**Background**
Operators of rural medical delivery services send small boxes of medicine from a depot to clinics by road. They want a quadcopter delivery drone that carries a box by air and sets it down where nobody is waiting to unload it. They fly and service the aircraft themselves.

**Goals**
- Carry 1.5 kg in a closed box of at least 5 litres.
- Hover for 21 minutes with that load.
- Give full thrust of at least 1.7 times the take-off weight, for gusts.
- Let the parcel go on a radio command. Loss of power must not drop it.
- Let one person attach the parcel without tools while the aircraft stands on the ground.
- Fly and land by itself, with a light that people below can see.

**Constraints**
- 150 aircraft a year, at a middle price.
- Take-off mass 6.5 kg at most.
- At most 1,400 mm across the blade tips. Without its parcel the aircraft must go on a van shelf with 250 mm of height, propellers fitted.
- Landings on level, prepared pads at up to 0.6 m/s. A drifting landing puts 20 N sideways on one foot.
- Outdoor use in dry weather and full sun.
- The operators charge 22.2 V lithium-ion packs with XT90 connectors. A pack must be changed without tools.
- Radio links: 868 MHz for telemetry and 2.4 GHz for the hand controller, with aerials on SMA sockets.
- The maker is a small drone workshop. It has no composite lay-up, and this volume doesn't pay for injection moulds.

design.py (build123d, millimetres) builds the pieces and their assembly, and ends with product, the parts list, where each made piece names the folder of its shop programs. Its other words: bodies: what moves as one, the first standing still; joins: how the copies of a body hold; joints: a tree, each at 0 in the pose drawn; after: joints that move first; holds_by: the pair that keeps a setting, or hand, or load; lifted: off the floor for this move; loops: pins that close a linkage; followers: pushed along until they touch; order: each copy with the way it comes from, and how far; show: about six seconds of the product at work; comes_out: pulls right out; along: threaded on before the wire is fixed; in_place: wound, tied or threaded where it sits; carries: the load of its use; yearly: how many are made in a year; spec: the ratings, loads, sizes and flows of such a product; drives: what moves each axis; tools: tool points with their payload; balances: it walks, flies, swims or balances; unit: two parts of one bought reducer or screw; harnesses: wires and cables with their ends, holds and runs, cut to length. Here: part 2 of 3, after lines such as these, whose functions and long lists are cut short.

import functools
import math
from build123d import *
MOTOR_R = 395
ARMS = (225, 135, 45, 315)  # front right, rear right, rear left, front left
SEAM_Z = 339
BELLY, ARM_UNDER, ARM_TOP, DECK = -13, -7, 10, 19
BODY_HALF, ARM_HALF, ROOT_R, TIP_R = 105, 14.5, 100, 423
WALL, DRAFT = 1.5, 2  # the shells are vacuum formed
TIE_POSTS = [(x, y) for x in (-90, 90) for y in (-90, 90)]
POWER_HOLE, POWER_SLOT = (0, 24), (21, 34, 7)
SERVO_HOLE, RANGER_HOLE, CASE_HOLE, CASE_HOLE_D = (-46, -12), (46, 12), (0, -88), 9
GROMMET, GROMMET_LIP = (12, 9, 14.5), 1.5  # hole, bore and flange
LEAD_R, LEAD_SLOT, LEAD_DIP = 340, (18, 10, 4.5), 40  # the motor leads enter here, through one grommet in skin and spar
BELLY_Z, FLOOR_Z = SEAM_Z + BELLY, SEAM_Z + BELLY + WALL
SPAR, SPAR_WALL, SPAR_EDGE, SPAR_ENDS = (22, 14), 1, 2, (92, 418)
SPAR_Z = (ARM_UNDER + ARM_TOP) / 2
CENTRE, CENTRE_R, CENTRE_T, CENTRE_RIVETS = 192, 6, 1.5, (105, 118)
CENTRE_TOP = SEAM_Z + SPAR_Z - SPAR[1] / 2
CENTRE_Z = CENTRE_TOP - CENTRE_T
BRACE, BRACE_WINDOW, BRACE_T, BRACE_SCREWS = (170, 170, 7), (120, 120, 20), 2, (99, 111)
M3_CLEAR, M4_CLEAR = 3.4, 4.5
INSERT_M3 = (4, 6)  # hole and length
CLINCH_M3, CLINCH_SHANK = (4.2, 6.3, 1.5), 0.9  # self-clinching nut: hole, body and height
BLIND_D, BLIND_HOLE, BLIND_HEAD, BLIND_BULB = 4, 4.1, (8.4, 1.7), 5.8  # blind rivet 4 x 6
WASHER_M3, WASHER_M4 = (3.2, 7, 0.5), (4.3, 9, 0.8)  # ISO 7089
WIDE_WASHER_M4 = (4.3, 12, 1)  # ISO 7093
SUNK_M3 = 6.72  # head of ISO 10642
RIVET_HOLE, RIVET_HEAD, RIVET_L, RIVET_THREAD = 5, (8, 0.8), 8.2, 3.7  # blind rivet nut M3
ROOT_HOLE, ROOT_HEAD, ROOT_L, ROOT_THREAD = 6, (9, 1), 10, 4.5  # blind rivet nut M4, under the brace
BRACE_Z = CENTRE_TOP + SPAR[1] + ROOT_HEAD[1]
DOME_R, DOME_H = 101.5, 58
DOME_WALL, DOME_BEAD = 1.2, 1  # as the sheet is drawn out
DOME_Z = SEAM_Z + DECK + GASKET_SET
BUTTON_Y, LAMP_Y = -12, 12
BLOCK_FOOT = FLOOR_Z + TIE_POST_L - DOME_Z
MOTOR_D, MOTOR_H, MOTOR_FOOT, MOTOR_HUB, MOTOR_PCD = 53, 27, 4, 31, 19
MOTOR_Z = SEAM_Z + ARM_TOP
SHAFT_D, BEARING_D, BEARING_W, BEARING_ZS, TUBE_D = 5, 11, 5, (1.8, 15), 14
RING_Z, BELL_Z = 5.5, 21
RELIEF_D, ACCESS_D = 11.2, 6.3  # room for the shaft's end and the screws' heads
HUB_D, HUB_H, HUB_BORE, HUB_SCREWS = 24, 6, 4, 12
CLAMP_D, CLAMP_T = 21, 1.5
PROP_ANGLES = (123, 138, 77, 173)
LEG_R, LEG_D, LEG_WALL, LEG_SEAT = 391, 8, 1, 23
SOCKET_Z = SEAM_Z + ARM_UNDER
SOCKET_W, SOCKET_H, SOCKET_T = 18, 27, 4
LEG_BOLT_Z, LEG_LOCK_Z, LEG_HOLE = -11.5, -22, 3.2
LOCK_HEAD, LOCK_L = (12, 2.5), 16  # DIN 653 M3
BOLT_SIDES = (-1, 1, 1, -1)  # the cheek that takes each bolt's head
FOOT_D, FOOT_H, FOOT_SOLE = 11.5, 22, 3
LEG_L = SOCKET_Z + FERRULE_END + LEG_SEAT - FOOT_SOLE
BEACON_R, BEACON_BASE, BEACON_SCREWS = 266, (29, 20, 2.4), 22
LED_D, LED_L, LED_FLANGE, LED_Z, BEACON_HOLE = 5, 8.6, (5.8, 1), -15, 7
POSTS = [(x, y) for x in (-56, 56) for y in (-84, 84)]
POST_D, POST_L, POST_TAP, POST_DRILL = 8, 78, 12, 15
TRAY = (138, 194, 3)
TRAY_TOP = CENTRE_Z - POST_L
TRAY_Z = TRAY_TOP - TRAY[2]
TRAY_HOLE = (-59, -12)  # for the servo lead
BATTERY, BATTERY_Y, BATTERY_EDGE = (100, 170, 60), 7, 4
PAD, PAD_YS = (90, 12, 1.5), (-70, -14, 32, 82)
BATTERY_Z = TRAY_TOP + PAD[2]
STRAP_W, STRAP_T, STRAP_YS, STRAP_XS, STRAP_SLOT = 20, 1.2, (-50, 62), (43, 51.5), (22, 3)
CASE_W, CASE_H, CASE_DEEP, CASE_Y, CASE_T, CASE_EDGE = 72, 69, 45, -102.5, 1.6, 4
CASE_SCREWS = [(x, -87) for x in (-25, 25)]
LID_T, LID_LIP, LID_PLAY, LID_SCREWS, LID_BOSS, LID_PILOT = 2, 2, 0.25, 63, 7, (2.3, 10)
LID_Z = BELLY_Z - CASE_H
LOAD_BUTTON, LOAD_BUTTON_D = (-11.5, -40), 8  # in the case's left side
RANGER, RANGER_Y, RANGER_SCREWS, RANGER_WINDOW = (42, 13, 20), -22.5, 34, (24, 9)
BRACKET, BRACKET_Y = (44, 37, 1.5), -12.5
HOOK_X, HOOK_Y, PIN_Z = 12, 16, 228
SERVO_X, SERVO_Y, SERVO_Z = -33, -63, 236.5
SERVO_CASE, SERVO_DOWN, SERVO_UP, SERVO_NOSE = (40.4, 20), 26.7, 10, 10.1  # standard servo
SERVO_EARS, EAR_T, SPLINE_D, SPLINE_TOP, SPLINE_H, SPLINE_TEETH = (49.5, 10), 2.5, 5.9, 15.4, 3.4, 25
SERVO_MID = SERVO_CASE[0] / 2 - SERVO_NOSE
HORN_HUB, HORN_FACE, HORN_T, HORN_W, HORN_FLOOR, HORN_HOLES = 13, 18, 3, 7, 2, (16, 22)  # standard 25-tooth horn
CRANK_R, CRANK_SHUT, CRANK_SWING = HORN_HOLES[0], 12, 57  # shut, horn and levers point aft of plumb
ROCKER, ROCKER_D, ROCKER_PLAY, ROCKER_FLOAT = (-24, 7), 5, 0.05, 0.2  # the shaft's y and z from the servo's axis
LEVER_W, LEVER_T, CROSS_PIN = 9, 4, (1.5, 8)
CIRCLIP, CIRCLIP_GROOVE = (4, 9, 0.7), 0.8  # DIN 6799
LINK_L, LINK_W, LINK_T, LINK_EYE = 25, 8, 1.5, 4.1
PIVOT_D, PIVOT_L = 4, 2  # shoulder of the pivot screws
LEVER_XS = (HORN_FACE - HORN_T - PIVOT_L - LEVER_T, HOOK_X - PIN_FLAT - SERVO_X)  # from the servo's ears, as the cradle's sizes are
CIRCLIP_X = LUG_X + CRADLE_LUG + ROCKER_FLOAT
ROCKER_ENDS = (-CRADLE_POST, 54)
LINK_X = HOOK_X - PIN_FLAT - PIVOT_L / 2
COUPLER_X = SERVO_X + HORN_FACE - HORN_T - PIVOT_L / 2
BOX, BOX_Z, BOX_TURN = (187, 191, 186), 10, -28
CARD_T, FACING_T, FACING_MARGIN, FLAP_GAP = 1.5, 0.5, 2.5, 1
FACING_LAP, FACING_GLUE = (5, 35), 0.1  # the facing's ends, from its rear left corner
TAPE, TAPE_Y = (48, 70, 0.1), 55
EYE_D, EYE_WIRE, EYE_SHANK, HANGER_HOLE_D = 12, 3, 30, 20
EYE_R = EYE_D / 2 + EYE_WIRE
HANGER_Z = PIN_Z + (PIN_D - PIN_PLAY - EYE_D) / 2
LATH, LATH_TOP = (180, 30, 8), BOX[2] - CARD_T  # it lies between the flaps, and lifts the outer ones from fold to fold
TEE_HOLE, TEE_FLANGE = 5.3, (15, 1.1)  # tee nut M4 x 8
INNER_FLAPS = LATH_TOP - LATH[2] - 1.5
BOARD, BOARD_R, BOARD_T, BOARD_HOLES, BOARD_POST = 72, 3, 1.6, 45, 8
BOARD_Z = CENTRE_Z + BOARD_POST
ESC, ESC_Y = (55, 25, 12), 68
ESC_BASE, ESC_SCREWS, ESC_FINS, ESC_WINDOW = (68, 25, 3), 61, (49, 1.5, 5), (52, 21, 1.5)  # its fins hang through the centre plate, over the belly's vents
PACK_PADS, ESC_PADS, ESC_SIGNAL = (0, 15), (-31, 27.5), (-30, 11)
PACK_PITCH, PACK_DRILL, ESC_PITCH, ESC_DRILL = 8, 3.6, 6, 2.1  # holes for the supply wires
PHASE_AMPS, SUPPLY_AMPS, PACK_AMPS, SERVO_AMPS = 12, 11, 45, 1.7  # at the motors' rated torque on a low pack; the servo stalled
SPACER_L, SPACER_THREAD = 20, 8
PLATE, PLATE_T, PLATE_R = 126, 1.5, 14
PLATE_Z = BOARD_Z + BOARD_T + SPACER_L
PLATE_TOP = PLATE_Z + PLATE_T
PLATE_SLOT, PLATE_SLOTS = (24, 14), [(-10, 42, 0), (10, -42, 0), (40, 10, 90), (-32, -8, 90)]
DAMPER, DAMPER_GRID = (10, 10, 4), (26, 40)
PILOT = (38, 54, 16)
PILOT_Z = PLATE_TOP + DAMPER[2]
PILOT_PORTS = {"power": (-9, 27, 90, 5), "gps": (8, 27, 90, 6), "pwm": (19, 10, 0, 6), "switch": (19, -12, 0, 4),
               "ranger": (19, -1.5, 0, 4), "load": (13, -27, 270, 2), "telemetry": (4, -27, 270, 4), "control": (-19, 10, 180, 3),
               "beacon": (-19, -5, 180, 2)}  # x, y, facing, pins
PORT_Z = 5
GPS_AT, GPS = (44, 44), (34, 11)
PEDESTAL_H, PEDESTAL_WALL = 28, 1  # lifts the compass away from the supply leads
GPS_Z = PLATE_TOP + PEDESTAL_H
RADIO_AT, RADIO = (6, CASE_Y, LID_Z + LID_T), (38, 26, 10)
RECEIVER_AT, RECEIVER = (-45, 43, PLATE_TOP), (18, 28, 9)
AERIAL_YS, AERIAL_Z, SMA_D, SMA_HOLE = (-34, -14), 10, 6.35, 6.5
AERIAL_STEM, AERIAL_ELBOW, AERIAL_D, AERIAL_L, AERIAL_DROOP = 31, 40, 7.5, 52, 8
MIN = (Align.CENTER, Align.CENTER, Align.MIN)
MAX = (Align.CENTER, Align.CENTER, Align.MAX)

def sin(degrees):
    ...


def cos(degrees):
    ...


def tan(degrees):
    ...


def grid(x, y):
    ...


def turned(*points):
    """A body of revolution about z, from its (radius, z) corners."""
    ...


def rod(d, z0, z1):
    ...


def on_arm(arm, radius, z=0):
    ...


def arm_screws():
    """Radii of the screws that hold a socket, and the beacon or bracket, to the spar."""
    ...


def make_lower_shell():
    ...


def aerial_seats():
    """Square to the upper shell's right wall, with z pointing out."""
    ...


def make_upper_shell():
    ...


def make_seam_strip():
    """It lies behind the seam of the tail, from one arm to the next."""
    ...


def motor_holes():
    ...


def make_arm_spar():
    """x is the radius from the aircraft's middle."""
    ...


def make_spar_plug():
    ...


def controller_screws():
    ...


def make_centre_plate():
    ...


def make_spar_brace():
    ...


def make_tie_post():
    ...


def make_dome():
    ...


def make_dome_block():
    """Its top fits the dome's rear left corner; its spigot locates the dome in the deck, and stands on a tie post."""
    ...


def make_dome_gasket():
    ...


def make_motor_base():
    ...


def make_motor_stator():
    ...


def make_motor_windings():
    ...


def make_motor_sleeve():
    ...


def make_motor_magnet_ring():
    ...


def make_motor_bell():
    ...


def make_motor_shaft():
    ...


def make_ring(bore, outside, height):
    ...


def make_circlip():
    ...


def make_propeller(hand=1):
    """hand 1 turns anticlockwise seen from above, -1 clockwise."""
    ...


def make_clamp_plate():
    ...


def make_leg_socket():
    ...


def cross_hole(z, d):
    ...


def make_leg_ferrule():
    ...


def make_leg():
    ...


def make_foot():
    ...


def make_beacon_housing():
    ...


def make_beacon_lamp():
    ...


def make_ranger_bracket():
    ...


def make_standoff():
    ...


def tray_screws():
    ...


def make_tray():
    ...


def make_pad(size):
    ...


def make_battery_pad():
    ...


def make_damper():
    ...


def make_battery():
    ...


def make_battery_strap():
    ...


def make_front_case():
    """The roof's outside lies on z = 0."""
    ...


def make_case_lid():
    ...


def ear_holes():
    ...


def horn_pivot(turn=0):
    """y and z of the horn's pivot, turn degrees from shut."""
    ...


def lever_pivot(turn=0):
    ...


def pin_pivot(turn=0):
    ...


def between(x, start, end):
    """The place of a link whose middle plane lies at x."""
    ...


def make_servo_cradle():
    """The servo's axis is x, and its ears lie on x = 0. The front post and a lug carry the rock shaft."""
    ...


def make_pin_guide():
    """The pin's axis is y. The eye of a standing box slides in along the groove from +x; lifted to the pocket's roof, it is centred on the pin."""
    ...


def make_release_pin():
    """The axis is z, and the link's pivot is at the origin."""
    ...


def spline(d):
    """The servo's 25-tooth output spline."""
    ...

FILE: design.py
def make_servo_horn():
    """It lies as the servo does."""
    with BuildPart() as horn:
        add(rod(HORN_HUB, SPLINE_TOP - SPLINE_H, HORN_FACE))
        with BuildSketch(Plane.XY.offset(HORN_FACE)):
            with Locations((HORN_HOLES[-1] / 2, 0)):
                SlotCenterToCenter(HORN_HOLES[-1], HORN_W)
            with Locations(*[(r, 0) for r in HORN_HOLES]):
                Circle(1.5, mode=Mode.SUBTRACT)
        extrude(amount=-HORN_T)
        extrude(Pos(0, 0, SPLINE_TOP) * spline(SPLINE_D), -SPLINE_H, mode=Mode.SUBTRACT)
        with Locations((0, 0, HORN_FACE)):
            CounterBoreHole(M3_CLEAR / 2, ACCESS_D / 2, HORN_FACE - SPLINE_TOP - HORN_FLOOR)
    return horn.part


def make_rock_shaft():
    """The axis is z, measured from the servo's ears."""
    with BuildPart() as shaft:
        add(rod(ROCKER_D - ROCKER_PLAY, *ROCKER_ENDS))
        chamfer(shaft.edges().filter_by(GeomType.CIRCLE), 0.5)
        add(Pos(0, 0, CIRCLIP_X) * make_ring(CIRCLIP[0], ROCKER_D, CIRCLIP_GROOVE), mode=Mode.SUBTRACT)
        add([cross_hole(z + LEVER_T / 2, CROSS_PIN[0]) for z in LEVER_XS], mode=Mode.SUBTRACT)
    return shaft.part


def make_lever(drilled=True):
    with BuildPart() as lever:
        with BuildSketch(), Locations((CRANK_R / 2, 0)):
            SlotCenterToCenter(CRANK_R, LEVER_W)
        extrude(amount=LEVER_T)
        if drilled:
            add([rod(ROCKER_D, 0, LEVER_T), Pos(CRANK_R, 0) * rod(3, 0, LEVER_T)], mode=Mode.SUBTRACT)
            add(cross_hole(LEVER_T / 2, CROSS_PIN[0]), mode=Mode.SUBTRACT)
    return lever.part


def make_coupler(drilled=True):
    length = math.hypot(*ROCKER)
    with BuildPart() as coupler:
        with BuildSketch():
            with Locations((length / 2, 0)):
                SlotCenterToCenter(length, LEVER_W)
            if drilled:
                with Locations((0, 0), (length, 0)):
                    Circle(LINK_EYE / 2, mode=Mode.SUBTRACT)
        extrude(amount=LINK_T)
    return coupler.part


def make_link(drilled=True):
    with BuildPart() as link:
        with BuildSketch() as outline:
            with Locations((LINK_L / 2, 0)):
                Rectangle(LINK_L, LINK_W / 2)
            with Locations((0, 0), (LINK_L, 0)):
                Circle(LINK_W / 2)
            fillet([v for v in outline.vertices() if abs(v.Y) > 1], 3)
            if drilled:
                with Locations((0, 0), (LINK_L, 0)):
                    Circle(LINK_EYE / 2, mode=Mode.SUBTRACT)
        extrude(amount=LINK_T)
    return link.part


def make_servo_case():
    with BuildPart() as case:
        with BuildSketch(Plane.XY.offset(-SERVO_DOWN)), Locations((-SERVO_MID, 0)):
            RectangleRounded(*SERVO_CASE, 1.5)
        extrude(amount=SERVO_DOWN + SERVO_UP)
        with BuildSketch(Plane.XY.offset(-20), Plane.XY.offset(-8)), Locations((-SERVO_MID, 0)):
            Rectangle(SERVO_CASE[0] + 1, SERVO_CASE[1] + 1)
            RectangleRounded(SERVO_CASE[0] - 0.6, SERVO_CASE[1] - 0.6, 1.2, mode=Mode.SUBTRACT)
        extrude(amount=0.4, mode=Mode.SUBTRACT)  # seams of the middle case
        with BuildSketch(), Locations((-SERVO_MID, 0)):
            RectangleRounded(SERVO_EARS[0] + 5, SERVO_CASE[1] - 1, 1.5)
            with GridLocations(*SERVO_EARS, 2, 2):
                Circle(2.2, mode=Mode.SUBTRACT)
        extrude(amount=EAR_T)
        add(rod(13, SERVO_UP, SERVO_UP + 1.6))
        add(rod(SPLINE_D + 0.1, SERVO_UP - 6, SPLINE_TOP), mode=Mode.SUBTRACT)
    return case.part


def make_servo_output():
    with BuildPart() as output:
        add(rod(SPLINE_D + 0.04, SERVO_UP - 5.9, SPLINE_TOP - SPLINE_H - 0.2))
        extrude(Pos(0, 0, SPLINE_TOP) * spline(SPLINE_D), -SPLINE_H - 0.2)
        add(rod(3, SPLINE_TOP - 5.5, SPLINE_TOP), mode=Mode.SUBTRACT)
    return output.part


# Parcel


def make_carton():
    fold = 2 * CARD_T
    with BuildPart() as carton:
        for plane, span, width, height in ((Plane.XZ, BOX[0], BOX[1], BOX[2]), (Plane.YZ, BOX[1], BOX[0], INNER_FLAPS)):
            with BuildSketch(plane):  # bottom, two walls and their top flaps
                with Locations((0, height / 2)):
                    RectangleRounded(span, height, fold)
                    RectangleRounded(span - fold, height - fold, CARD_T, mode=Mode.SUBTRACT)
                with Locations((0, height)):
                    Rectangle(FLAP_GAP, 2 * fold, mode=Mode.SUBTRACT)
            extrude(amount=width / 2 - fold - FLAP_GAP, both=True)
        with BuildSketch(Plane.XY.offset(BOX[2])):
            Circle(HANGER_HOLE_D / 2)
        extrude(amount=INNER_FLAPS - BOX[2] - fold, mode=Mode.SUBTRACT)
    return carton.part


def make_box_facing():
    fold, lap, (x, y) = 2 * CARD_T, FACING_T + FACING_GLUE, (BOX[0] / 2, BOX[1] / 2)
    with BuildPart() as facing:  # a closed band: one end is glued over the other
        with BuildSketch():
            RectangleRounded(BOX[0] + 2 * FACING_T, BOX[1] + 2 * FACING_T, fold + FACING_T)
            RectangleRounded(*BOX[:2], fold, mode=Mode.SUBTRACT)
            with Locations((x, y)):
                Rectangle(2 * FACING_LAP[0], 2 * FACING_LAP[0], mode=Mode.SUBTRACT)
        with BuildSketch(), Locations((0, lap)):
            RectangleRounded(BOX[0] + 2 * FACING_T, BOX[1] + 2 * FACING_T, fold + FACING_T)
            RectangleRounded(*BOX[:2], fold, mode=Mode.SUBTRACT)
            with Locations((x, y)):
                Rectangle(2 * FACING_LAP[1], 2 * FACING_LAP[1], mode=Mode.INTERSECT)
        extrude(amount=BOX[2] - 2 * FACING_MARGIN)
    return facing.part


def make_carrying_lath():
    with BuildPart() as lath:  # it is glued to one outer flap, and swings out of the box's mouth with it
        Box(*LATH)
        Hole(TEE_HOLE / 2)
    return lath.part


def make_box_tape():
    with BuildPart() as tape:
        Box(*TAPE, align=MIN)
    return tape.part


def make_hanger():
    """An M4 eye bolt, with its eye round the origin."""
    with BuildPart() as hanger:
        Torus((EYE_D + EYE_WIRE) / 2, EYE_WIRE / 2, rotation=(90, 0, 0))
        add(turned((0, 1.5 - EYE_R), (1, 1.5 - EYE_R), (2, -EYE_R - 1), (2, 0.4 - EYE_R - EYE_SHANK), (1.6, -EYE_R - EYE_SHANK), (0, -EYE_R - EYE_SHANK)))
    return hanger.part


def make_tee_nut():
    flange, t = TEE_FLANGE[0] / 2, TEE_FLANGE[1]
    with BuildPart() as nut:  # without the prongs that it drives into the wood
        add(turned((2, t), (flange, t), (flange, 0), (TEE_HOLE / 2, 0), (TEE_HOLE / 2, t - LATH[2]), (2, t - LATH[2])))
    return nut.part


# Electronics


def make_distribution_board():
    with BuildPart() as board:
        with BuildSketch():
            RectangleRounded(BOARD, BOARD, BOARD_R)
            with GridLocations(BOARD_HOLES, BOARD_HOLES, 2, 2):
                Circle(M3_CLEAR / 2, mode=Mode.SUBTRACT)
            with Locations(PACK_PADS), GridLocations(PACK_PITCH, 0, 2, 1):
                Circle(PACK_DRILL / 2, mode=Mode.SUBTRACT)
            with PolarLocations(0, 4), Locations(ESC_PADS), GridLocations(0, ESC_PITCH, 1, 2):
                Circle(ESC_DRILL / 2, mode=Mode.SUBTRACT)
        extrude(amount=BOARD_T)
    return board.part


def make_inner_plate():
    with BuildPart() as plate:
        with BuildSketch():
            RectangleRounded(PLATE, PLATE, PLATE_R)
            with GridLocations(BOARD_HOLES, BOARD_HOLES, 2, 2):
                Circle(M3_CLEAR / 2, mode=Mode.SUBTRACT)
            with Locations(*[Location((x, y), angle) for x, y, angle in PLATE_SLOTS]):
                SlotOverall(*PLATE_SLOT, mode=Mode.SUBTRACT)
        extrude(amount=PLATE_T)
    return plate.part


def port(x, y, facing, pins):
    """The mouth of a JST GH socket in a unit's side."""
    return Pos(x, y, PORT_Z) * Rot(0, 0, facing) * Box(6.4, 1.25 * pins + 1.6, 4.5, mode=Mode.PRIVATE)


def make_flight_controller():
    with BuildPart() as case:
        with BuildSketch():
            RectangleRounded(*PILOT[:2], 3)
        extrude(amount=PILOT[2])
        chamfer(case.edges().group_by(Axis.Z)[-1], 1.5)
        add([port(*p) for p in PILOT_PORTS.values()], mode=Mode.SUBTRACT)
    return case.part


def make_receiver_pedestal():
    r, t = GPS[0] / 2, PEDESTAL_WALL
    with BuildPart() as pedestal:
        add(turned((0, PEDESTAL_H), (r, PEDESTAL_H), (r, 0), (r - 4, 0), (r - 4, t), (r - t, 5), (r - t, PEDESTAL_H - t), (0, PEDESTAL_H - t)))
    return pedestal.part


def make_satellite_receiver():
    with BuildPart() as puck:
        Cylinder(GPS[0] / 2, GPS[1], align=MIN)
        fillet(puck.edges().sort_by(Axis.Z)[-1], 3)
        add(port(-GPS[0] / 2, 0, 180, 6), mode=Mode.SUBTRACT)
    return puck.part


def make_radio(size, facing, pins):
    with BuildPart() as radio:
        add(make_pad(size))
        add(port(cos(facing) * size[0] / 2, sin(facing) * size[1] / 2, facing, pins), mode=Mode.SUBTRACT)
        add(rod(4.5, size[2] - 1, size[2]), mode=Mode.SUBTRACT)  # U.FL socket
    return radio.part


def make_speed_controller():
    with BuildPart() as esc:
        Box(*ESC, align=MIN)
        fillet(esc.edges().filter_by(Axis.X).group_by(Axis.Z)[-1], 2.5)
        add(make_pad(ESC_BASE))
        with GridLocations(0, 3.5, 1, 6):
            Box(*ESC_FINS, align=MAX)
        with GridLocations(ESC_SCREWS, 0, 2, 1):
            Hole(M3_CLEAR / 2)
        with BuildSketch(Plane.YZ.offset(ESC[0] / 2)), Locations((0, (ESC[2] + ESC_BASE[2]) / 2)), GridLocations(6, 0, 3, 1):
            Circle(1.75)  # 3.5 mm bullet sockets
        extrude(amount=-7, mode=Mode.SUBTRACT)
    return esc.part


def make_ranger():
    with BuildPart() as ranger:
        add(make_pad(RANGER))
        add([Pos(s * 6.5, 0) * rod(8, -BRACKET[2], 0) for s in (-1, 1)])
        add([Pos(s * RANGER_SCREWS / 2, 0) * rod(3, 0, 7) for s in (-1, 1)], mode=Mode.SUBTRACT)
        add(port(-RANGER[0] / 2, 0, 180, 4), mode=Mode.SUBTRACT)
    return ranger.part


def hexagon(flats, z0, z1):
    with BuildPart(mode=Mode.PRIVATE) as prism:
        with BuildSketch(Plane.XY.offset(z0)):
            RegularPolygon(flats / 2, 6, major_radius=False)
        extrude(amount=z1 - z0)
    return prism.part


def make_nut(d, flats, height):
    with BuildPart() as nut:
        add(hexagon(flats, 0, height))
        Hole(d / 2)
    return nut.part


def make_aerial_socket():
    with BuildPart() as socket:
        add([hexagon(8, -WALL - 2, -WALL), rod(SMA_D, -WALL, 9), rod(3.2, -WALL - 8, -WALL - 2)])
    return socket.part


def make_aerial_stem(elbow=False):
    length = AERIAL_ELBOW if elbow else AERIAL_STEM
    with BuildPart() as stem:
        add([hexagon(8, 3.5, 10), rod(9, 10, 21), rod(6, 21, length + 1)])
        if elbow:
            with Locations((0, 0, length)):
                Box(8, 8, 8)
        else:
            split(bisect_by=Plane(Pos(0, 0, length) * Rot(0, -AERIAL_DROOP, 0)), keep=Keep.BOTTOM)
        add(rod(SMA_D, 0, 9), mode=Mode.SUBTRACT)
    return stem.part


def make_aerial_sleeve():
    with BuildPart() as sleeve:
        Cone(AERIAL_D / 2, AERIAL_D / 2 - 0.5, AERIAL_L, align=MIN)
        fillet(sleeve.edges().sort_by(Axis.Z)[-1], 2)
    return sleeve.part


def make_button_body(d=12):
    r = d / 2
    with BuildPart() as body:
        add(turned((0, -18), (r - 1, -18), (r - 1, -12), (r, -12), (r, 0), (r + 1, 0), (r + 1, 0.7), (r + 0.2, 1.5), (r - 1.4, 1.5), (r - 1.4, -2.5), (0, -2.5)))
        with Locations((-2.5, 0, -18), (2.5, 0, -18)):
            Box(0.5, 2.2, 5, align=MAX)
    return body.part


def make_button_cap(d=12):
    with BuildPart() as cap:
        add(rod(d - 3, -1, 1.8))
        fillet(cap.edges().sort_by(Axis.Z)[-1], 0.25)
    return cap.part


def make_status_lamp():
    with BuildPart() as lamp:
        add(turned((0, -12), (3, -12), (3, 0), (4, 0), (4, 1.2), (2, 1.6), (2, 4), (0, 4)))
        fillet(lamp.edges().filter_by(GeomType.CIRCLE).sort_by(Axis.Z)[-1], 1.8)
        with Locations((-1.3, 0, -12), (1.3, 0, -12)):
            Box(0.5, 1, 4, align=MAX)
    return lamp.part


# Standard parts


def make_screw(d, length, head, height, edge, key, shoulder=0):
    with BuildPart() as screw:
        Cylinder(head / 2, height, align=MIN)
        fillet(screw.edges().sort_by(Axis.Z)[-1], edge)
        add(turned((0, 0), (d / 2, 0), (d / 2, 0.4 - length), (d / 2 - 0.4, -length), (0, -length)))
        if shoulder:
            add(rod(PIVOT_D, -shoulder, 0))
        add(hexagon(key, 0.4 * height, height), mode=Mode.SUBTRACT)
    return screw.part


def make_button_screw(d, length):
    return make_screw(d, length, 1.9 * d, 0.55 * d, 0.46 * d, d / 2 + 0.5)


def make_sunk_screw(length):
    with BuildPart() as screw:
        add(turned((0, 0), (SUNK_M3 / 2, 0), (1.5, 1.5 - SUNK_M3 / 2), (1.5, 0.3 - length), (1.2, -length), (0, -length)))
        add(hexagon(2, -1.1, 0), mode=Mode.SUBTRACT)
    return screw.part


def make_thumb_screw():
    with BuildPart() as screw:
        Cylinder(LOCK_HEAD[0] / 2, LOCK_HEAD[1], align=MIN)
        chamfer(screw.edges(), 0.3)
        with PolarLocations(LOCK_HEAD[0] / 2, 34):
            Box(0.6, 0.6, LOCK_HEAD[1], rotation=(0, 0, 45), align=MIN, mode=Mode.SUBTRACT)  # straight knurl
        add(turned((0, 0), (1.5, 0), (1.5, 0.4 - LOCK_L), (1.1, -LOCK_L), (0, -LOCK_L)))
    return screw.part


def make_rivet_nut(d, hole, head, length, threaded):
    r, body, rim, neck = d / 2, hole / 2, head[0] / 2, threaded - length
    with BuildPart() as nut:  # without the collar that its neck folds to
        add(turned((r, -length), (body - 0.4, -length), (body, 0.4 - length), (body, 0), (rim, 0), (rim, head[1]), (r + 0.35, head[1]), (r + 0.35, neck), (r, neck)))
    return nut.part


def make_blind_rivet(grip):
    r, head, crown = BLIND_D / 2, BLIND_HEAD[0] / 2, BLIND_HEAD[1]
    with BuildPart() as rivet:  # as set, in one piece with its mandrel
        add(turned((0, -grip - 5.6), (1.2, -grip - 5.6), (r, -grip - 4), (BLIND_BULB / 2, -grip - 1.6), (BLIND_BULB / 2 - 0.3, -grip), (r, -grip), (r, 0),
                   (head, 0), (head, 0.6), (2.7, crown - 0.3), (1.2, crown), (0, crown)))
    return rivet.part


def make_clinch_nut():
    with BuildPart() as nut:
        add([rod(CLINCH_M3[0], -CLINCH_SHANK, 0), rod(CLINCH_M3[1], 0, CLINCH_M3[2])])
        Hole(1.5)
    return nut.part


def make_tapping_screw():
    with BuildPart() as screw:  # 2.9 x 9.5
        add(turned((0, -9.5), (0.3, -9.5), (1.45, -7.2), (1.45, 0), (2.75, 0), (2.75, 1.4), (1.8, 2.4), (0, 2.4)))
        with BuildSketch(Plane.XY.offset(2.4)), PolarLocations(0, 2, angular_range=180):
            Rectangle(3, 0.7)
        extrude(amount=-1.5, mode=Mode.SUBTRACT)
    return screw.part


def make_spring_pin():
    d, length = CROSS_PIN
    with BuildPart() as pin:
        Cylinder(d / 2, length)
        chamfer(pin.edges().filter_by(GeomType.CIRCLE), 0.15)
        Hole(d / 2 - 0.3)
        with Locations((d / 2, 0)):
            Box(d, 0.2, length, mode=Mode.SUBTRACT)
    return pin.part


def make_lock_nut():
    with BuildPart() as nut:
        add([hexagon(5.5, 0, 2.4), rod(5.2, 2.4, 4)])
        Hole(1.5)
    return nut.part


def make_insert(d, size):
    with BuildPart() as insert:
        add(turned((d / 2, 0), (size[0] / 2, 0), (size[0] / 2, -size[1]), (d / 2, -size[1])))
    return insert.part


def make_spacer():
    with BuildPart() as spacer:
        add([hexagon(5.5, 0, SPACER_L), rod(3, -SPACER_THREAD, 0)])
        add(rod(3, SPACER_L - SPACER_THREAD, SPACER_L), mode=Mode.SUBTRACT)
    return spacer.part


def make_grommet(hole, bore, flange, panel):
    """The panel's upper face lies on z = 0."""
    with BuildPart() as grommet:
        with Locations((0, 0, GROMMET_LIP / 2), (0, 0, -panel - GROMMET_LIP / 2)):
            Cylinder(flange / 2, GROMMET_LIP)
        fillet(grommet.edges(), 0.4 * GROMMET_LIP)
        Cylinder(hole / 2, panel, align=MAX)
        add(rod(bore, -panel - GROMMET_LIP, GROMMET_LIP), mode=Mode.SUBTRACT)
        fillet(grommet.edges().filter_by(GeomType.CIRCLE).filter_by(lambda e: math.isclose(e.radius, bore / 2)), 0.2 * GROMMET_LIP)
    return grommet.part


def make_oblong_grommet(slot, panel):
    with BuildPart() as grommet:
        for grow, z0, z1, mode in ((0, -panel, 0, Mode.ADD), (1.5, 0, 1, Mode.ADD), (1.5, -panel - 1, -panel, Mode.ADD), (-1.4, -panel - 1, 1, Mode.SUBTRACT)):
            with BuildSketch(Plane.XY.offset(z0)):
                RectangleRounded(slot[0] + 2 * grow, slot[1] + 2 * grow, slot[2] + grow)
            extrude(amount=z1 - z0, mode=mode)
    return grommet.part


if __name__ == "__main__":
    FLIP = Rot(180, 0, 0)
    TO_X = Rot(0, 90, 0)
    motors = [on_arm(arm, MOTOR_R, MOTOR_Z) for arm in ARMS]
    rotors = [at * Rot(0, 0, angle - arm) for at, arm, angle in zip(motors, ARMS, PROP_ANGLES)]
    sockets = [on_arm(arm, LEG_R, SOCKET_Z) for arm in ARMS]
    spars = [on_arm(arm, 0, SEAM_Z + SPAR_Z) for arm in ARMS]
    spar_roots = [at * Pos(r, 0, SPAR[1] / 2) for at in spars for r in BRACE_SCREWS]
    under_spar = SPAR_Z - SPAR[1] / 2
    beacon_at, bracket_at = (on_arm(arm, BEACON_R, SOCKET_Z) for arm in ARMS[1:3])
    beacon_screws, bracket_screws = ([on_arm(arm, r, SOCKET_Z) for r in arm_screws()[1]] for arm in ARMS[1:3])
    socket_screws = [on_arm(arm, r, SOCKET_Z) for arm in ARMS for r in arm_screws()[0]]
    controllers = [Rot(0, 0, arm - 45) * Pos(0, ESC_Y, CENTRE_TOP) for arm in ARMS]
    load_at = Pos(CASE_W / 2, CASE_Y + LOAD_BUTTON[0], BELLY_Z + LOAD_BUTTON[1]) * TO_X
    stack = grid(BOARD_HOLES, BOARD_HOLES)
    aerials = [Pos(0, 0, SEAM_Z) * at for at in aerial_seats()]
    servo_at = Plane((SERVO_X, SERVO_Y, SERVO_Z), x_dir=(0, -1, 0), z_dir=(1, 0, 0)).location
    output_at = servo_at * Rot(0, 0, 90 + CRANK_SHUT)
    rocker_at = Pos(0, *ROCKER) * output_at
    pivots = [(COUPLER_X, horn_pivot(), -1), (COUPLER_X, lever_pivot(), 1), (LINK_X, lever_pivot(), -1), (LINK_X, pin_pivot(), -1)]
    box_at = Pos(HOOK_X, HOOK_Y, BOX_Z) * Rot(0, 0, BOX_TURN)
    crown = DOME_Z + DOME_H
    cheek = SOCKET_W / 2

    spar, base, stator, windings, sleeve = make_arm_spar(), make_motor_base(), make_motor_stator(), make_motor_windings(), make_motor_sleeve()
    magnets, bell, shaft, circlip = make_motor_magnet_ring(), make_motor_bell(), make_motor_shaft(), make_circlip()
    outer_ring, inner_ring = make_ring(7.3, BEARING_D, BEARING_W), make_ring(SHAFT_D, 6.9, BEARING_W)
    anticlockwise, clockwise, clamp = make_propeller(1), make_propeller(-1), make_clamp_plate()
    socket, ferrule, leg, foot, standoff = make_leg_socket(), make_leg_ferrule(), make_leg(), make_foot(), make_standoff()
    pad, damper, strap, esc, spacer = make_battery_pad(), make_damper(), make_battery_strap(), make_speed_controller(), make_spacer()
    aerial_socket, aerial_nut, aerial_sleeve = make_aerial_socket(), make_nut(SMA_D, 8, 2), make_aerial_sleeve()
    lead_grommet, small_grommet = make_oblong_grommet(LEAD_SLOT, WALL + SPAR_WALL), make_grommet(*GROMMET, WALL)
    strip, tie_post, dome_block, lever, spring_pin = make_seam_strip(), make_tie_post(), make_dome_block(), make_lever(), make_spring_pin()
    board_post, case_post = make_ring(3, CLINCH_M3[0], BOARD_POST), make_ring(3, CLINCH_M3[0], CENTRE_TOP - FLOOR_Z)
    rivet, clinch_nut, lid_screw = make_blind_rivet(CENTRE_T + SPAR_WALL), make_clinch_nut(), make_tapping_screw()
    insert_m3, lock_nut, spar_plug = make_insert(3, INSERT_M3), make_lock_nut(), make_spar_plug()
    m3 = {length: make_button_screw(3, length) for length in (6, 8, 12, 14, 20, 25)}
    m4, washer, thumb_screw = make_button_screw(4, 12), make_ring(*WASHER_M4), make_thumb_screw()
    dome_screw, sunk_screw, rivet_nut = make_screw(3, 35, 5.5, 3, 0.3, 2.5), make_sunk_screw(8), make_rivet_nut(3, RIVET_HOLE, RIVET_HEAD, RIVET_L, RIVET_THREAD)

    root_nut, brace_screw = make_rivet_nut(4, ROOT_HOLE, ROOT_HEAD, ROOT_L, ROOT_THREAD), make_button_screw(4, 14)
    pivot, tape, small_washer = make_screw(3, 7, 7, 2.5, 0.3, 2, shoulder=PIVOT_L), make_box_tape(), make_ring(*WASHER_M3)

    assembly = Compound(children=[
        Pos(0, 0, SEAM_Z) * make_lower_shell(),  # Lower shell-1
        Pos(0, 0, SEAM_Z) * make_upper_shell(),  # Upper shell-1
        *[on_arm(arm - 45, 0, SEAM_Z) * strip for arm in ARMS],  # Seam strip
        Pos(0, 0, CENTRE_Z) * make_centre_plate(),  # Centre plate-1
        *[at * spar for at in spars],  # Arm spar
        *[at * Pos(MOTOR_R, 0) * spar_plug for at in spars],  # Spar plug
        *[on_arm(arm, r, CENTRE_Z) * FLIP * rivet for arm in ARMS for r in CENTRE_RIVETS],  # Centre rivet
        *[Pos(*p, FLOOR_Z) * tie_post for p in TIE_POSTS],  # Tie post
        *[at * Pos(0, 0, under_spar - ARM_UNDER) * FLIP * rivet_nut for at in socket_screws + beacon_screws + bracket_screws],  # Spar rivet nut
        *[at * root_nut for at in spar_roots],  # Root rivet nut
        Pos(0, 0, BRACE_Z) * make_spar_brace(),  # Spar brace-1
        *[at * Pos(0, 0, ROOT_HEAD[1] + BRACE_T) * brace_screw for at in spar_roots],  # Brace screw with thread lock
        Pos(0, 0, SEAM_Z + DECK) * make_dome_gasket(),  # Dome gasket-1
        Pos(0, 0, DOME_Z) * make_dome(),  # Dome-1
        *[Rot(0, 0, arm - 45) * Pos(*TIE_POSTS[-1], DOME_Z) * dome_block for arm in ARMS],  # Dome block
        *[Pos(*p, BELLY_Z) * FLIP * dome_screw for p in TIE_POSTS],  # Dome screw with nylon patch
        *[Pos(*p, CENTRE_TOP) * FLIP * case_post for p in CASE_SCREWS],  # Case post
        *[Pos(*p, CENTRE_Z) * board_post for p in stack],  # Board post
        *[at * Pos(0, 0, CENTRE_Z) * FLIP * clinch_nut for at in controller_screws()],  # Controller nut
        *[Rot(0, 0, arm - 45) * Pos(*TIE_POSTS[-1], DOME_Z + BLOCK_FOOT) * FLIP * insert_m3 for arm in ARMS],  # Dome insert
        *[on_arm(arm, LEAD_R, MOTOR_Z) * lead_grommet for arm in ARMS],  # Arm grommet
        Pos(*POWER_HOLE, FLOOR_Z) * make_oblong_grommet(POWER_SLOT, WALL),  # Power grommet-1
        *[Pos(*p, FLOOR_Z) * small_grommet for p in (SERVO_HOLE, RANGER_HOLE)],  # Belly grommet

        *[at * base for at in motors],  # Motor base
        *[at * stator for at in motors],  # Motor stator
        *[at * windings for at in motors],  # Motor windings
        *[at * sleeve for at in motors],  # Motor lead sleeve
        *[at * Pos(0, 0, z) * outer_ring for z in BEARING_ZS for at in motors],  # Motor bearing outer ring
        *[at * Pos(0, 0, z) * inner_ring for z in BEARING_ZS for at in rotors],  # Motor bearing inner ring
        *[at * shaft for at in rotors],  # Motor shaft
        *[at * Pos(0, 0, BEARING_ZS[0] - 0.75) * circlip for at in rotors],  # Motor circlip
        *[at * magnets for at in rotors],  # Motor magnet ring
        *[at * bell for at in rotors],  # Motor bell
        *[at * hole * Pos(0, 0, under_spar - ARM_TOP) * FLIP * m3[20] for at in motors for hole in motor_holes()],  # Motor screw with nylon patch
        *[at * Pos(0, 0, MOTOR_H) * anticlockwise for at in rotors[0::2]],  # Propeller CCW
        *[at * Pos(0, 0, MOTOR_H) * clockwise for at in rotors[1::2]],  # Propeller CW
        *[at * Pos(0, 0, MOTOR_H + HUB_H) * clamp for at in rotors],  # Clamp plate
        *[at * Pos(s * HUB_SCREWS / 2, 0, MOTOR_H + HUB_H + CLAMP_T) * m3[12] for s in (-1, 1) for at in rotors],  # Hub screw with thread lock

        *[at * socket for at in sockets],  # Leg socket
        *[at * Pos(0, 0, -SOCKET_T) * FLIP * small_washer for at in socket_screws],  # Socket washer
        *[at * Pos(0, 0, -SOCKET_T - WASHER_M3[2]) * FLIP * m3[14] for at in socket_screws],  # Socket screw with nylon patch
        *[at * ferrule for at in sockets],  # Leg ferrule
        *[at * Pos(0, s * cheek, LEG_BOLT_Z) * Rot(-90 * s, 0, 0) * small_washer for s in (1, -1) for at in sockets],  # Leg washer
        *[at * Pos(0, s * (cheek + WASHER_M3[2]), LEG_BOLT_Z) * Rot(-90 * s, 0, 0) * m3[25] for at, s in zip(sockets, BOLT_SIDES)],  # Leg bolt
        *[at * Pos(0, -s * (cheek + WASHER_M3[2]), LEG_BOLT_Z) * Rot(90 * s, 0, 0) * lock_nut for at, s in zip(sockets, BOLT_SIDES)],  # Leg nut
        *[at * Pos(0, -s * cheek, LEG_LOCK_Z) * Rot(90 * s, 0, 0) * thumb_screw for at, s in zip(sockets, BOLT_SIDES)],  # Leg lock screw with nylon patch
        *[on_arm(arm, LEG_R, FOOT_SOLE) * leg for arm in ARMS],  # Leg
        *[on_arm(arm, LEG_R) * foot for arm in (ARMS[0], ARMS[3])],  # Front foot
        *[on_arm(arm, LEG_R) * foot for arm in (ARMS[1], ARMS[2])],  # Rear foot
        beacon_at * make_beacon_housing(),  # Beacon housing-1
        beacon_at * Pos(0, 0, LED_Z) * FLIP * make_beacon_lamp(),  # Beacon lamp-1
        *[at * Pos(0, 0, -BEACON_BASE[2]) * FLIP * m3[12] for at in beacon_screws],  # Beacon screw with nylon patch
        bracket_at * Pos(0, 0, -BRACKET[2]) * make_ranger_bracket(),  # Ranger bracket-1
        *[at * Pos(0, 0, -BRACKET[2]) * FLIP * m3[12] for at in bracket_screws],  # Bracket screw with nylon patch
        bracket_at * Pos(0, RANGER_Y) * make_ranger(),  # Ranger-1
        *[bracket_at * Pos(s * RANGER_SCREWS / 2, RANGER_Y, -BRACKET[2]) * FLIP * m3[8] for s in (-1, 1)],  # Ranger screw with thread lock

        *[at * esc for at in controllers],  # Speed controller
        *[at * Pos(0, 0, CENTRE_TOP + ESC_BASE[2]) * m3[6] for at in controller_screws()],  # Controller screw with thread lock
        Pos(0, 0, BOARD_Z) * make_distribution_board(),  # Distribution board-1
        *[Pos(*p, BOARD_Z + BOARD_T) * spacer for p in stack],  # Spacer
        Pos(0, 0, PLATE_Z) * make_inner_plate(),  # Inner plate-1
        *[Pos(*p, PLATE_TOP) * m3[8] for p in stack],  # Plate screw with nylon patch
        *[Pos(*p, PLATE_TOP) * damper for p in grid(*DAMPER_GRID)],  # Damper
        Pos(0, 0, PILOT_Z) * make_flight_controller(),  # Flight controller-1
        Pos(*GPS_AT, PLATE_TOP) * make_receiver_pedestal(),  # Receiver pedestal-1
        Pos(*GPS_AT, GPS_Z) * make_satellite_receiver(),  # Satellite receiver-1
        Pos(*RADIO_AT) * make_radio(RADIO, 180, 4),  # Telemetry radio-1
        Pos(*RECEIVER_AT) * make_radio(RECEIVER, 270, 3),  # Control receiver-1
        *[at * aerial_socket for at in aerials],  # Aerial socket
        *[at * aerial_nut for at in aerials],  # Aerial nut with nylon patch
        aerials[0] * make_aerial_stem(),  # Stub aerial stem-1
        aerials[0] * Pos(0, 0, AERIAL_STEM) * Rot(0, -AERIAL_DROOP, 0) * aerial_sleeve,  # Stub aerial-1
        aerials[1] * make_aerial_stem(elbow=True),  # Elbow aerial stem-1
        aerials[1] * Pos(-4, 0, AERIAL_ELBOW) * Rot(0, -90, 0) * aerial_sleeve,  # Elbow aerial-1
        Pos(0, BUTTON_Y, crown) * make_button_body(),  # Arming button body-1
        Pos(0, BUTTON_Y, crown) * make_button_cap(),  # Arming button-1
        Pos(0, BUTTON_Y, crown - DOME_WALL) * FLIP * make_nut(12, 14, 3),  # Button nut-1
        Pos(0, LAMP_Y, crown) * make_status_lamp(),  # Status lamp-1
        Pos(0, LAMP_Y, crown - DOME_WALL) * FLIP * make_nut(6, 8, 2),  # Lamp nut-1

        Pos(0, CASE_Y, BELLY_Z) * make_front_case(),  # Front case-1
        *[Pos(*p, BELLY_Z - CASE_T) * FLIP * m3[8] for p in CASE_SCREWS],  # Case screw with nylon patch
        Pos(0, CASE_Y, LID_Z) * make_case_lid(),  # Case lid-1
        *[Pos(s * LID_SCREWS / 2, CASE_Y, LID_Z) * FLIP * lid_screw for s in (-1, 1)],  # Lid screw
        load_at * make_button_body(LOAD_BUTTON_D),  # Load button body-1
        load_at * make_button_cap(LOAD_BUTTON_D),  # Load button-1
        load_at * Pos(0, 0, -CASE_T) * FLIP * make_nut(LOAD_BUTTON_D, 10, 2),  # Load button nut-1
        *[Pos(*p, TRAY_TOP) * Rot(0, 0, 45) * standoff for p in POSTS],  # Standoff
        *[Pos(*p, CENTRE_TOP) * m4 for p in POSTS],  # Standoff screw with thread lock
        Pos(0, 0, TRAY_Z) * make_tray(),  # Tray-1
        *[Pos(*p, TRAY_Z) * FLIP * washer for p in POSTS],  # Tray washer
        *[Pos(*p, TRAY_Z - WASHER_M4[2]) * FLIP * m4 for p in POSTS],  # Tray screw with thread lock
        Pos(*TRAY_HOLE, TRAY_TOP) * make_grommet(*GROMMET, TRAY[2]),  # Tray grommet-1
        *[Pos(0, y, TRAY_TOP) * pad for y in PAD_YS],  # Battery pad
        Pos(0, BATTERY_Y, BATTERY_Z) * make_battery(),  # Battery-1
        *[Pos(0, y, TRAY_Z) * strap for y in STRAP_YS],  # Battery strap

        Pos(SERVO_X, SERVO_Y, SERVO_Z) * make_servo_cradle(),  # Servo cradle-1
        Pos(HOOK_X, HOOK_Y, PIN_Z) * make_pin_guide(),  # Pin guide-1
        *[Pos(*p, TRAY_TOP) * sunk_screw for p in tray_screws()],  # Release screw with thread lock
        servo_at * make_servo_case(),  # Servo case-1
        output_at * make_servo_output(),  # Servo output-1
        *[Pos(SERVO_X + EAR_T, SERVO_Y + y, SERVO_Z + z) * TO_X * small_washer for y, z in ear_holes()],  # Servo washer
        *[Pos(SERVO_X + EAR_T + WASHER_M3[2], SERVO_Y + y, SERVO_Z + z) * TO_X * m3[8] for y, z in ear_holes()],  # Servo screw with thread lock
        output_at * make_servo_horn(),  # Servo horn-1
        output_at * Pos(0, 0, SPLINE_TOP + HORN_FLOOR) * m3[6],  # Horn screw with thread lock-1
        between(COUPLER_X, horn_pivot(), lever_pivot()) * make_coupler(),  # Coupler-1
        rocker_at * make_rock_shaft(),  # Rock shaft-1
        rocker_at * Pos(0, 0, CIRCLIP_X) * Rot(0, 0, 180) * circlip,  # Shaft circlip-1
        *[rocker_at * Pos(0, 0, z) * lever for z in LEVER_XS],  # Lever
        *[rocker_at * Pos(0, 0, z + LEVER_T / 2) * Rot(90, 0, 0) * spring_pin for z in LEVER_XS],  # Lever pin
        between(LINK_X, lever_pivot(), pin_pivot()) * make_link(),  # Link-1
        Pos(HOOK_X, *pin_pivot()) * Rot(-90, 0, 180) * make_release_pin(),  # Release pin-1
        *[Pos(x + s * PIVOT_L / 2, *p) * Rot(0, 90 * s, 0) * pivot for x, p, s in pivots],  # Pivot screw with thread lock

        box_at * make_carton(),  # Carton-1
        box_at * Pos(0, 0, LATH_TOP - LATH[2] / 2) * make_carrying_lath(),  # Carrying lath-1
        box_at * Pos(0, 0, FACING_MARGIN) * make_box_facing(),  # Box facing-1
        *[box_at * Pos(0, s * TAPE_Y, BOX[2]) * tape for s in (-1, 1)],  # Box tape
        box_at * Pos(0, 0, LATH_TOP - LATH[2]) * FLIP * make_tee_nut(),  # Lath tee nut-1
        box_at * Pos(0, 0, LATH_TOP) * make_ring(*WIDE_WASHER_M4),  # Hanger washer-1
        box_at * Pos(0, 0, LATH_TOP + WIDE_WASHER_M4[2]) * make_nut(4, 7, 3.2),  # Hanger nut with thread lock-1
        Pos(HOOK_X, HOOK_Y, HANGER_Z) * make_hanger(),  # Hanger-1
    ])


def copies(piece, last, first=1):
    return [f"{piece}-{n}" for n in range(first, last + 1)]


def thread(d, pitch, start, end, male=False):
    return {"male": male, "d": d, "pitch": pitch, "from": list(start), "to": list(end)}


def made(folder, material, finish, **more):
    return {"folder": folder, "material": material, "finish": finish, **more}


def bought(name, material, finish, grams, **more):
    return {"bought": name, "material": material, "finish": finish, "grams": grams, **more}


def put(names, way, travel, **more):
    return {"put": [names] if isinstance(names, str) else names, "from": list(way), "travel": travel, **more}


def swung(angle, x, y, z=0):
    return [round(v, 4) for v in (x * cos(angle) - y * sin(angle), x * sin(angle) + y * cos(angle), z)]


def motor_fixed(n):
    return [f"Motor {p}-{n}" for p in ("base", "stator", "windings", "lead sleeve", "bearing outer ring")] + [f"Motor bearing outer ring-{n + 4}"]


def motor_turning(n):
    return [f"Motor {p}-{n}" for p in ("bell", "magnet ring", "shaft", "circlip", "bearing inner ring")] + [f"Motor bearing inner ring-{n + 4}"]


def pilot_end(name):
    x, y, facing, pins = PILOT_PORTS[name]
    return plug("Flight controller-1", x, y, PILOT_Z, facing, pins)


def plug(unit, x, y, z, facing, pins):
    return {"on": unit, "by": f"JST GH {pins}", "at": [x, y, z + PORT_Z], "out": swung(facing, 1, 0), "row": swung(facing, 0, 1), "keyed": "labelled, and cut to length"}


def board_end(ref, **more):
    return {"board": "Distribution board-1", "ref": ref, **more}


def pin_to_pin(start, end, size, *cores):
    """A core is (net, colour, amps)."""
    return [[core[0], f"{start}.{k}", f"{end}.{k}", f"{size} silicone {core[1]}", core[2]] for k, core in enumerate(cores, 1)]


def drive_harnesses(n, arm):
    turn, esc, z = arm - 45, f"Speed controller-{n}", CENTRE_TOP + (ESC[2] + ESC_BASE[2]) / 2
    inlet, outlet, y, bore = -ESC[0] / 2, ESC[0] / 2, ESC_Y, SEAM_Z + SPAR_Z
    phases = (1, 2, 3) if n % 2 else (3, 2, 1)  # two phases change places on the clockwise rotors
    return [
        {"name": f"Motor {n} leads", "after": f"Motor base-{n}",
         "ends": {"motor": {"on": f"Motor lead sleeve-{n}", "by": "lead", "at": swung(arm, MOTOR_R - MOTOR_D / 2 - 11, 0, MOTOR_Z + 3), "out": swung(arm, -1, 0), "row": swung(arm, 0, 1), "pitch": 3},
                  "esc": {"on": esc, "by": "bullet", "at": swung(turn, outlet, y, z), "out": swung(turn, 1, 0), "row": swung(turn, 0, 1), "pitch": 6, "amps": 40}},
         # Silicone beds the leads in the spar's mouth and fills the grommet round them
         "holds": {"mouth": {"by": "glue", "on": f"Arm spar-{n}", "at": swung(arm, SPAR_ENDS[0] - 1, 6.4, bore + 2), "along": swung(arm, -1, 0)},
                   "seal": {"by": "glue", "on": f"Arm grommet-{n}", "at": swung(arm, LEAD_R, 0, MOTOR_Z - 1), "along": swung(arm, -cos(LEAD_DIP), 0, -sin(LEAD_DIP))}},
         "runs": [["motor", 19, "seal", 251, swung(arm, LEAD_R - 25, 1, bore), *[swung(arm, r, 6.4, bore) for r in (280, 250, 140, 115)], "mouth", 18, "esc"]],
         "wires": [[f"M{n}{net}", f"motor.{k}", f"esc.{pin}", f"AWG16 silicone {colour}", PHASE_AMPS] for k, (net, pin, colour) in enumerate(zip("UVW", phases, ("red", "black", "black")), 1)]},
        {"name": f"Controller {n} supply", "after": esc,  # soldered on the bench
         "ends": {"board": board_end(f"J{n + 1}", out=UP),
                  "esc": {"on": esc, "by": "lead", "at": swung(turn, inlet, y - 4, z), "out": swung(turn, -1, 0), "row": swung(turn, 0, 1), "pitch": ESC_PITCH}},
         "runs": [["board", 65, swung(turn, -38, 35, 354), swung(turn, -45, 52, 343), "esc"]],
         "wires": pin_to_pin("board", "esc", "AWG16", ("VBAT", "red", SUPPLY_AMPS), ("GND", "black", SUPPLY_AMPS))},
        {"name": f"Controller {n} signal", "after": "Spacer-1",
         "ends": {"board": board_end(f"J{n + 5}", keyed="cut to length"),
                  "esc": {"on": esc, "by": "lead", "at": swung(turn, inlet, y + 8, z), "out": swung(turn, -1, 0), "row": swung(turn, 0, 1), "pitch": 1.3}},
         "runs": [{"via": ["board", 105, swung(turn, -40, 16, 356), swung(turn, -52, 46, 344), swung(turn, -46, 72, 341), "esc"], "cover": "twisted"}],
         "wires": pin_to_pin("board", "esc", "AWG28", (f"PWM{n}", "white", 0.01), ("GND", "black", 0.01))}]


def aerial_harness(name, n, unit, at, height, way, after):
    y, tail = AERIAL_YS[n - 1], WALL + 8
    socket = [AERIAL_Z * tan(DRAFT) - BODY_HALF + tail * cos(DRAFT), y, SEAM_Z + AERIAL_Z - tail * sin(DRAFT)]
    return {"name": name, "after": after,
            "ends": {"radio": {"on": unit, "by": "U.FL", "at": [*at[:2], at[2] + height], "out": UP, "exit": LEFT},
                     "socket": {"on": f"Aerial socket-{n}", "by": "lead", "at": socket, "out": [cos(DRAFT), 0, -sin(DRAFT)]}},
            "runs": [["radio", *way, "socket"]],
            "cables": [{"kind": "coax", "d": 1.13, "from": "radio", "to": "socket"}]}


def on_brace(x, y, d, along):
    """Tape that holds a lead of that diameter on top of the brace."""
    return {"by": "tape", "on": "Spar brace-1", "at": [x, y, BRACE_Z + BRACE_T + d / 2], "along": along}


def in_roof(x, y):
    """Silicone that beds a lead in the front case's roof, x and y from the middle of the hole."""
    return {"by": "glue", "on": "Front case-1", "at": [CASE_HOLE[0] + x, CASE_HOLE[1] + y, BELLY_Z - CASE_T / 2], "along": DOWN}


UP, DOWN, LEFT, RIGHT, FORE, AFT = [0, 0, 1], [0, 0, -1], [-1, 0, 0], [1, 0, 0], [0, -1, 0], [0, 1, 0]
ROTORS = list(enumerate(ARMS, 1))
PROPELLERS = ("Propeller CCW-1", "Propeller CW-1", "Propeller CCW-2", "Propeller CW-2")
FEET = ("Front foot-1", "Rear foot-1", "Rear foot-2", "Front foot-2")
LOCKS = copies("Leg lock screw with nylon patch", 4)
PIVOTS = copies("Pivot screw with thread lock", 4)
ROOT_NUTS = [copies("Root rivet nut", 2 * n, 2 * n - 1) for n, _ in ROTORS]
SPAR_NUTS = [[f"Spar rivet nut-{k}" for k in ks] for ks in ((1, 2), (3, 4, 9, 10), (5, 6, 11, 12), (7, 8))]
LOCK_OUT = 360 * LOCK_L / 0.5
MOTOR = "brushless outrunner motor 4610, 280 KV, 22.2 V, 22 A, shaft 4"
SERVO = "hobby servo standard 55 g, metal gears, with potentiometer, 0.83 N m at 5 V"
BUTTON = "panel push button 12 mm, momentary, flush, 2 A"
SMALL_BUTTON = "sealed panel push button 8 mm, momentary, flush, 0.5 A"
CARBON = "#26262b plastic"
STAINLESS = {"finish": "stainless steel", "material": "stainless steel 304"}
SMA_PITCH = 25.4 / 36
STROKE = pin_pivot()[0] - pin_pivot(CRANK_SWING)[0]
LOAD_AT = (CASE_Y + LOAD_BUTTON[0], BELLY_Z + LOAD_BUTTON[1])
SERVO_JOIN = [*TRAY_HOLE, TRAY_TOP + 30]
SERVO_CORES = (("PWM5", "white", 0.01), ("+5V_SERVO", "grey", SERVO_AMPS), ("GND", "black", SERVO_AMPS))


def spin(turns):
    return {f"rotor {n}": 360 * turns * (1 if n % 2 else -1) for n, _ in ROTORS}


product = {
    "name": "Quadcopter delivery drone with medical box",
    "yearly": 150,
    "pieces": {
        "Lower shell": made("lower_shell", "PC", CARBON),
        "Upper shell": made("upper_shell", "PC", CARBON),
        "Seam strip": made("seam_strip", "PC", CARBON),
        "Centre plate": made("centre_plate", "aluminium 5052-H32", "black anodised"),
        "Arm spar": made("arm_spar", "aluminium 6063-T6", "black anodised"),
        "Spar plug": made("spar_plug", "aluminium 6061-T6", "black anodised"),
        "Tie post": made("tie_post", "aluminium 6063-T6", "black anodised"),
        "Spar brace": made("spar_brace", "aluminium 5052-H32", "black anodised"),
        "Dome": made("dome", "ASA", "#1f2228 plastic"),
        "Dome block": made("dome_block", "ASA", "black plastic"),
        "Dome gasket": made("dome_gasket", "foam", "black foam"),
        "Clamp plate": made("clamp_plate", "aluminium 5052-H32", "black anodised"),
        "Leg socket": made("leg_socket", "aluminium 6061-T6", "black anodised"),
        "Leg ferrule": made("leg_ferrule", "aluminium 6061-T6", "black anodised"),
        "Beacon housing": made("beacon_housing", "ASA", "black plastic"),
        "Ranger bracket": made("ranger_bracket", "aluminium 5052-H32", "black anodised"),
        "Standoff": made("standoff", "aluminium 6061-T6", "grey anodised", threads=[thread(4, 0.7, (0, 0, POST_L), (0, 0, POST_L - POST_TAP)), thread(4, 0.7, (0, 0, 0), (0, 0, POST_TAP))]),
        "Tray": made("tray", "phenolic laminate", CARBON),
        "Battery pad": made("battery_pad", "foam", "black foam"),
        "Front case": made("front_case", "ASA", "#141c24 plastic"),
        "Case lid": made("case_lid", "ASA", "#141c24 plastic"),
        "Inner plate": made("inner_plate", "phenolic laminate", CARBON),
        "Receiver pedestal": made("receiver_pedestal", "ASA", "black plastic"),
        "Damper": made("damper", "foam", "grey foam"),
        "Distribution board": made("distribution_board", "FR4", "green"),
        "Servo cradle": made("servo_cradle", "aluminium 6061-T6", "black anodised"),
        "Pin guide": made("pin_guide", "aluminium 6061-T6", "black anodised"),
        "Release pin": made("release_pin", "stainless steel 303", "blackened steel"),
        "Rock shaft": made("rock_shaft", "stainless steel 303", "stainless steel"),
        "Lever": made("lever", "stainless steel 304", "blackened steel"),
        "Coupler": made("coupler", "acetal (POM)", "black plastic"),
        "Link": made("link", "nickel silver", "nickel"),
        "Carton": made("carton", "card", "#9a7352 card"),
        "Box facing": made("box_facing", "card", "#f2f3f5 card"),
        "Carrying lath": made("carrying_lath", "pine", "pine"),

        "Motor base": bought(MOTOR, "aluminium 7075", "black anodised", 15, threads=[thread(3, 0.5, at.position, at.position + Vector(0, 0, MOTOR_FOOT)) for at in motor_holes()]),
        "Motor stator": bought(MOTOR, "silicon steel", "dark grey steel", 46),
        "Motor windings": bought(MOTOR, "copper", "copper", 29),
        "Motor lead sleeve": bought(MOTOR, "polyolefin", "#c8202f plastic", 0.5),
        "Motor bearing outer ring": bought(MOTOR, "bearing steel", "steel", 1.2),
        "Motor bearing inner ring": bought(MOTOR, "bearing steel", "steel", 0.6),
        "Motor shaft": bought(MOTOR, "stainless steel 420", "steel", 4.7),
        "Motor circlip": bought(MOTOR, "stainless spring steel 301", "steel", 0.2),
        "Motor magnet ring": bought(MOTOR, "neodymium magnets in a plated steel ring", "#3a3c42 paint", 39),
        "Motor bell": bought(MOTOR, "aluminium 7075", "black anodised", 10, threads=[thread(3, 0.5, (s * HUB_SCREWS / 2, 0, MOTOR_H), (s * HUB_SCREWS / 2, 0, BELL_Z)) for s in (-1, 1)]),
        **{f"Propeller {hand}": bought(f"carbon propeller 18 x 6.1 inch, {hand}, balanced, 6000 rpm", "carbon fibre", "#17191f plastic", 32) for hand in ("CCW", "CW")},
        "Leg": bought(f"carbon fibre tube 8 x 6, cut to {LEG_L}", "carbon fibre", CARBON, 10.3),
        "Front foot": bought("soft end cap for 8 mm tube, 22 long, red", "TPU", "#c8202f rubber", 1.5),
        "Rear foot": bought("soft end cap for 8 mm tube, 22 long, black", "TPU", "black rubber", 1.5),
        "Speed controller": bought("brushless speed controller 40 A, 6S 25.2 V, sensorless, PWM input, on a finned aluminium heat sink", "aluminium 6063", "black anodised", 40),
        "Flight controller": bought("cased flight controller 5 V 2 W, with gyroscopes, accelerometers and barometer", "ABS", "#d8641e plastic", 34),
        "Satellite receiver": bought("GNSS receiver with compass and patch antenna, 5 V 0.3 W", "ABS", "white plastic", 16),
        "Telemetry radio": bought("telemetry radio module 868 MHz, 5 V 0.5 W", "sleeved circuit board", "grey plastic", 12),
        "Control receiver": bought("radio control receiver 2.4 GHz, 5 V 0.2 W, SBUS", "sleeved circuit board", "black plastic", 5),
        "Ranger": bought("infrared distance sensor 8 m, 5 V 0.4 W, serial", "PA6", "black plastic", 10, threads=[thread(3, 0.5, (s * RANGER_SCREWS / 2, 0, 0), (s * RANGER_SCREWS / 2, 0, 7)) for s in (-1, 1)]),
        "Battery": bought("lithium-ion battery pack 6S, 22.2 V 12 Ah, 90 A, with protection board and thermistor, XT90 socket", "wrapped cells", "#101c3c plastic", 1250),
        "Battery strap": bought("hook-and-loop strap 20 x 400 with buckle", "fabric webbing", "black fabric", 6),
        "Servo case": bought(SERVO, "PA6-GF30", "#1c4696 plastic", 53.8),
        "Servo output": bought(SERVO, "brass", "brass", 1.2, threads=[thread(3, 0.5, (0, 0, SPLINE_TOP), (0, 0, SPLINE_TOP - 5.5))]),
        "Servo horn": bought("aluminium servo horn, 25 teeth, M3 at 16 and 22", "aluminium 6061", "grey anodised", 2.8,
                             threads=[thread(3, 0.5, (r, 0, HORN_FACE - HORN_T), (r, 0, HORN_FACE)) for r in HORN_HOLES]),
        "Lever pin": bought("slotted spring pin ISO 8752 1.5 x 8, heavy duty, stainless", "stainless spring steel 301", "stainless steel", 0.066, flexible=True),
        "Shaft circlip": {"bought": "DIN6799 4", "finish": "blackened steel", "material": "stainless spring steel 301"},
        "Box tape": bought("glass-reinforced gummed packing tape 48 mm", "card", "#a57f52 card", 0.4),
        "Hanger": bought("welded eye bolt M4 x 30, eye 12, stainless", "stainless steel 304", "stainless steel", 5.4, threads=[thread(4, 0.7, (0, 0, -EYE_R - 4), (0, 0, -EYE_R - EYE_SHANK), True)]),
        "Lath tee nut": bought("pronged drive-in nut M4, flange 15, 8 high", "mild steel", "zinc steel", 2, threads=[thread(4, 0.7, (0, 0, TEE_FLANGE[1] - LATH[2]), (0, 0, TEE_FLANGE[1]))]),
        "Hanger washer": bought("large or penny washer ISO7093 M4, 12 x 1, zinc steel", "zinc steel", "zinc steel", 0.77),
        "Aerial socket": bought("SMA bulkhead socket with U.FL pigtail", "brass", "gold", 3, threads=[thread(SMA_D, SMA_PITCH, (0, 0, -WALL), (0, 0, 9), True)]),
        "Aerial nut with nylon patch": bought("SMA panel nut 1/4-36", "brass", "gold", 0.4, threads=[thread(SMA_D, SMA_PITCH, (0, 0, 0), (0, 0, 2))]),
        "Stub aerial stem": bought("stub antenna 868 MHz, SMA", "brass", "gold", 5, threads=[thread(SMA_D, SMA_PITCH, (0, 0, 3.5), (0, 0, 9))]),
        "Stub aerial": bought("stub antenna 868 MHz, SMA", "TPU", "black plastic", 3),
        "Elbow aerial stem": bought("elbow antenna 2.4 GHz, SMA", "brass", "copper", 7, threads=[thread(SMA_D, SMA_PITCH, (0, 0, 3.5), (0, 0, 9))]),
        "Elbow aerial": bought("elbow antenna 2.4 GHz, SMA", "TPU", "black plastic", 3),
        # Buttons and lamp come with a rubber ring under the head
        "Arming button body": bought(BUTTON, "stainless steel 304", "stainless steel", 5, threads=[thread(12, 0.75, (0, 0, 0), (0, 0, -12), True)]),
        "Arming button": bought(BUTTON, "stainless steel 304", "stainless steel", 0.8),
        "Button nut": bought("panel nut M12 x 0.75", "nickel brass", "nickel", 1.1, threads=[thread(12, 0.75, (0, 0, 0), (0, 0, 3))]),
        "Load button body": bought(SMALL_BUTTON, "stainless steel 304", "stainless steel", 3, threads=[thread(LOAD_BUTTON_D, 0.75, (0, 0, 0), (0, 0, -12), True)]),
        "Load button": bought(SMALL_BUTTON, "stainless steel 304", "stainless steel", 0.3),
        "Load button nut": bought("panel nut M8 x 0.75", "nickel brass", "nickel", 0.6, threads=[thread(LOAD_BUTTON_D, 0.75, (0, 0, 0), (0, 0, 2))]),
        "Status lamp": bought("panel LED 6 mm, green, with resistor, 5 V 0.05 W", "nickel brass", "green plastic", 2, threads=[thread(6, 0.5, (0, 0, 0), (0, 0, -10), True)]),
        "Lamp nut": bought("panel nut M6 x 0.5", "nickel brass", "nickel", 0.4, threads=[thread(6, 0.5, (0, 0, 0), (0, 0, 2))]),
        "Beacon lamp": bought("wired LED 5 mm, white, with resistor, 5 V 0.1 W", "epoxy", "white plastic", 0.3),
        "Arm grommet": bought("oblong rubber grommet for an 18 x 10 slot, 2.5 mm panel", "rubber EPDM", "black rubber", 0.5),
        "Power grommet": bought("oblong rubber grommet for a 34 x 21 slot, 1.5 mm panel", "rubber EPDM", "black rubber", 0.9),
        "Belly grommet": bought("narrow-lipped rubber grommet 12 x 9, flange 14.5, 1.5 mm panel", "rubber EPDM", "black rubber", 0.45),
        "Tray grommet": bought("narrow-lipped rubber grommet 12 x 9, flange 14.5, 3 mm panel", "rubber EPDM", "black rubber", 0.55),
        "Spacer": bought("male-female hexagon standoff M3 x 20 + 8, 5.5 across flats, nylon", "PA6", "black plastic", 0.6, threads=[thread(3, 0.5, (0, 0, 0), (0, 0, -SPACER_THREAD), True), thread(3, 0.5, (0, 0, SPACER_L), (0, 0, SPACER_L - SPACER_THREAD))]),
        "Leg lock screw with nylon patch": bought("knurled thumb screw DIN 653 M3 x 16, low, head 12 x 2.5, with nylon patch", "stainless steel 303", "blackened steel", 2.9,
                                                  threads=[thread(3, 0.5, (0, 0, 0), (0, 0, -LOCK_L), True)]),
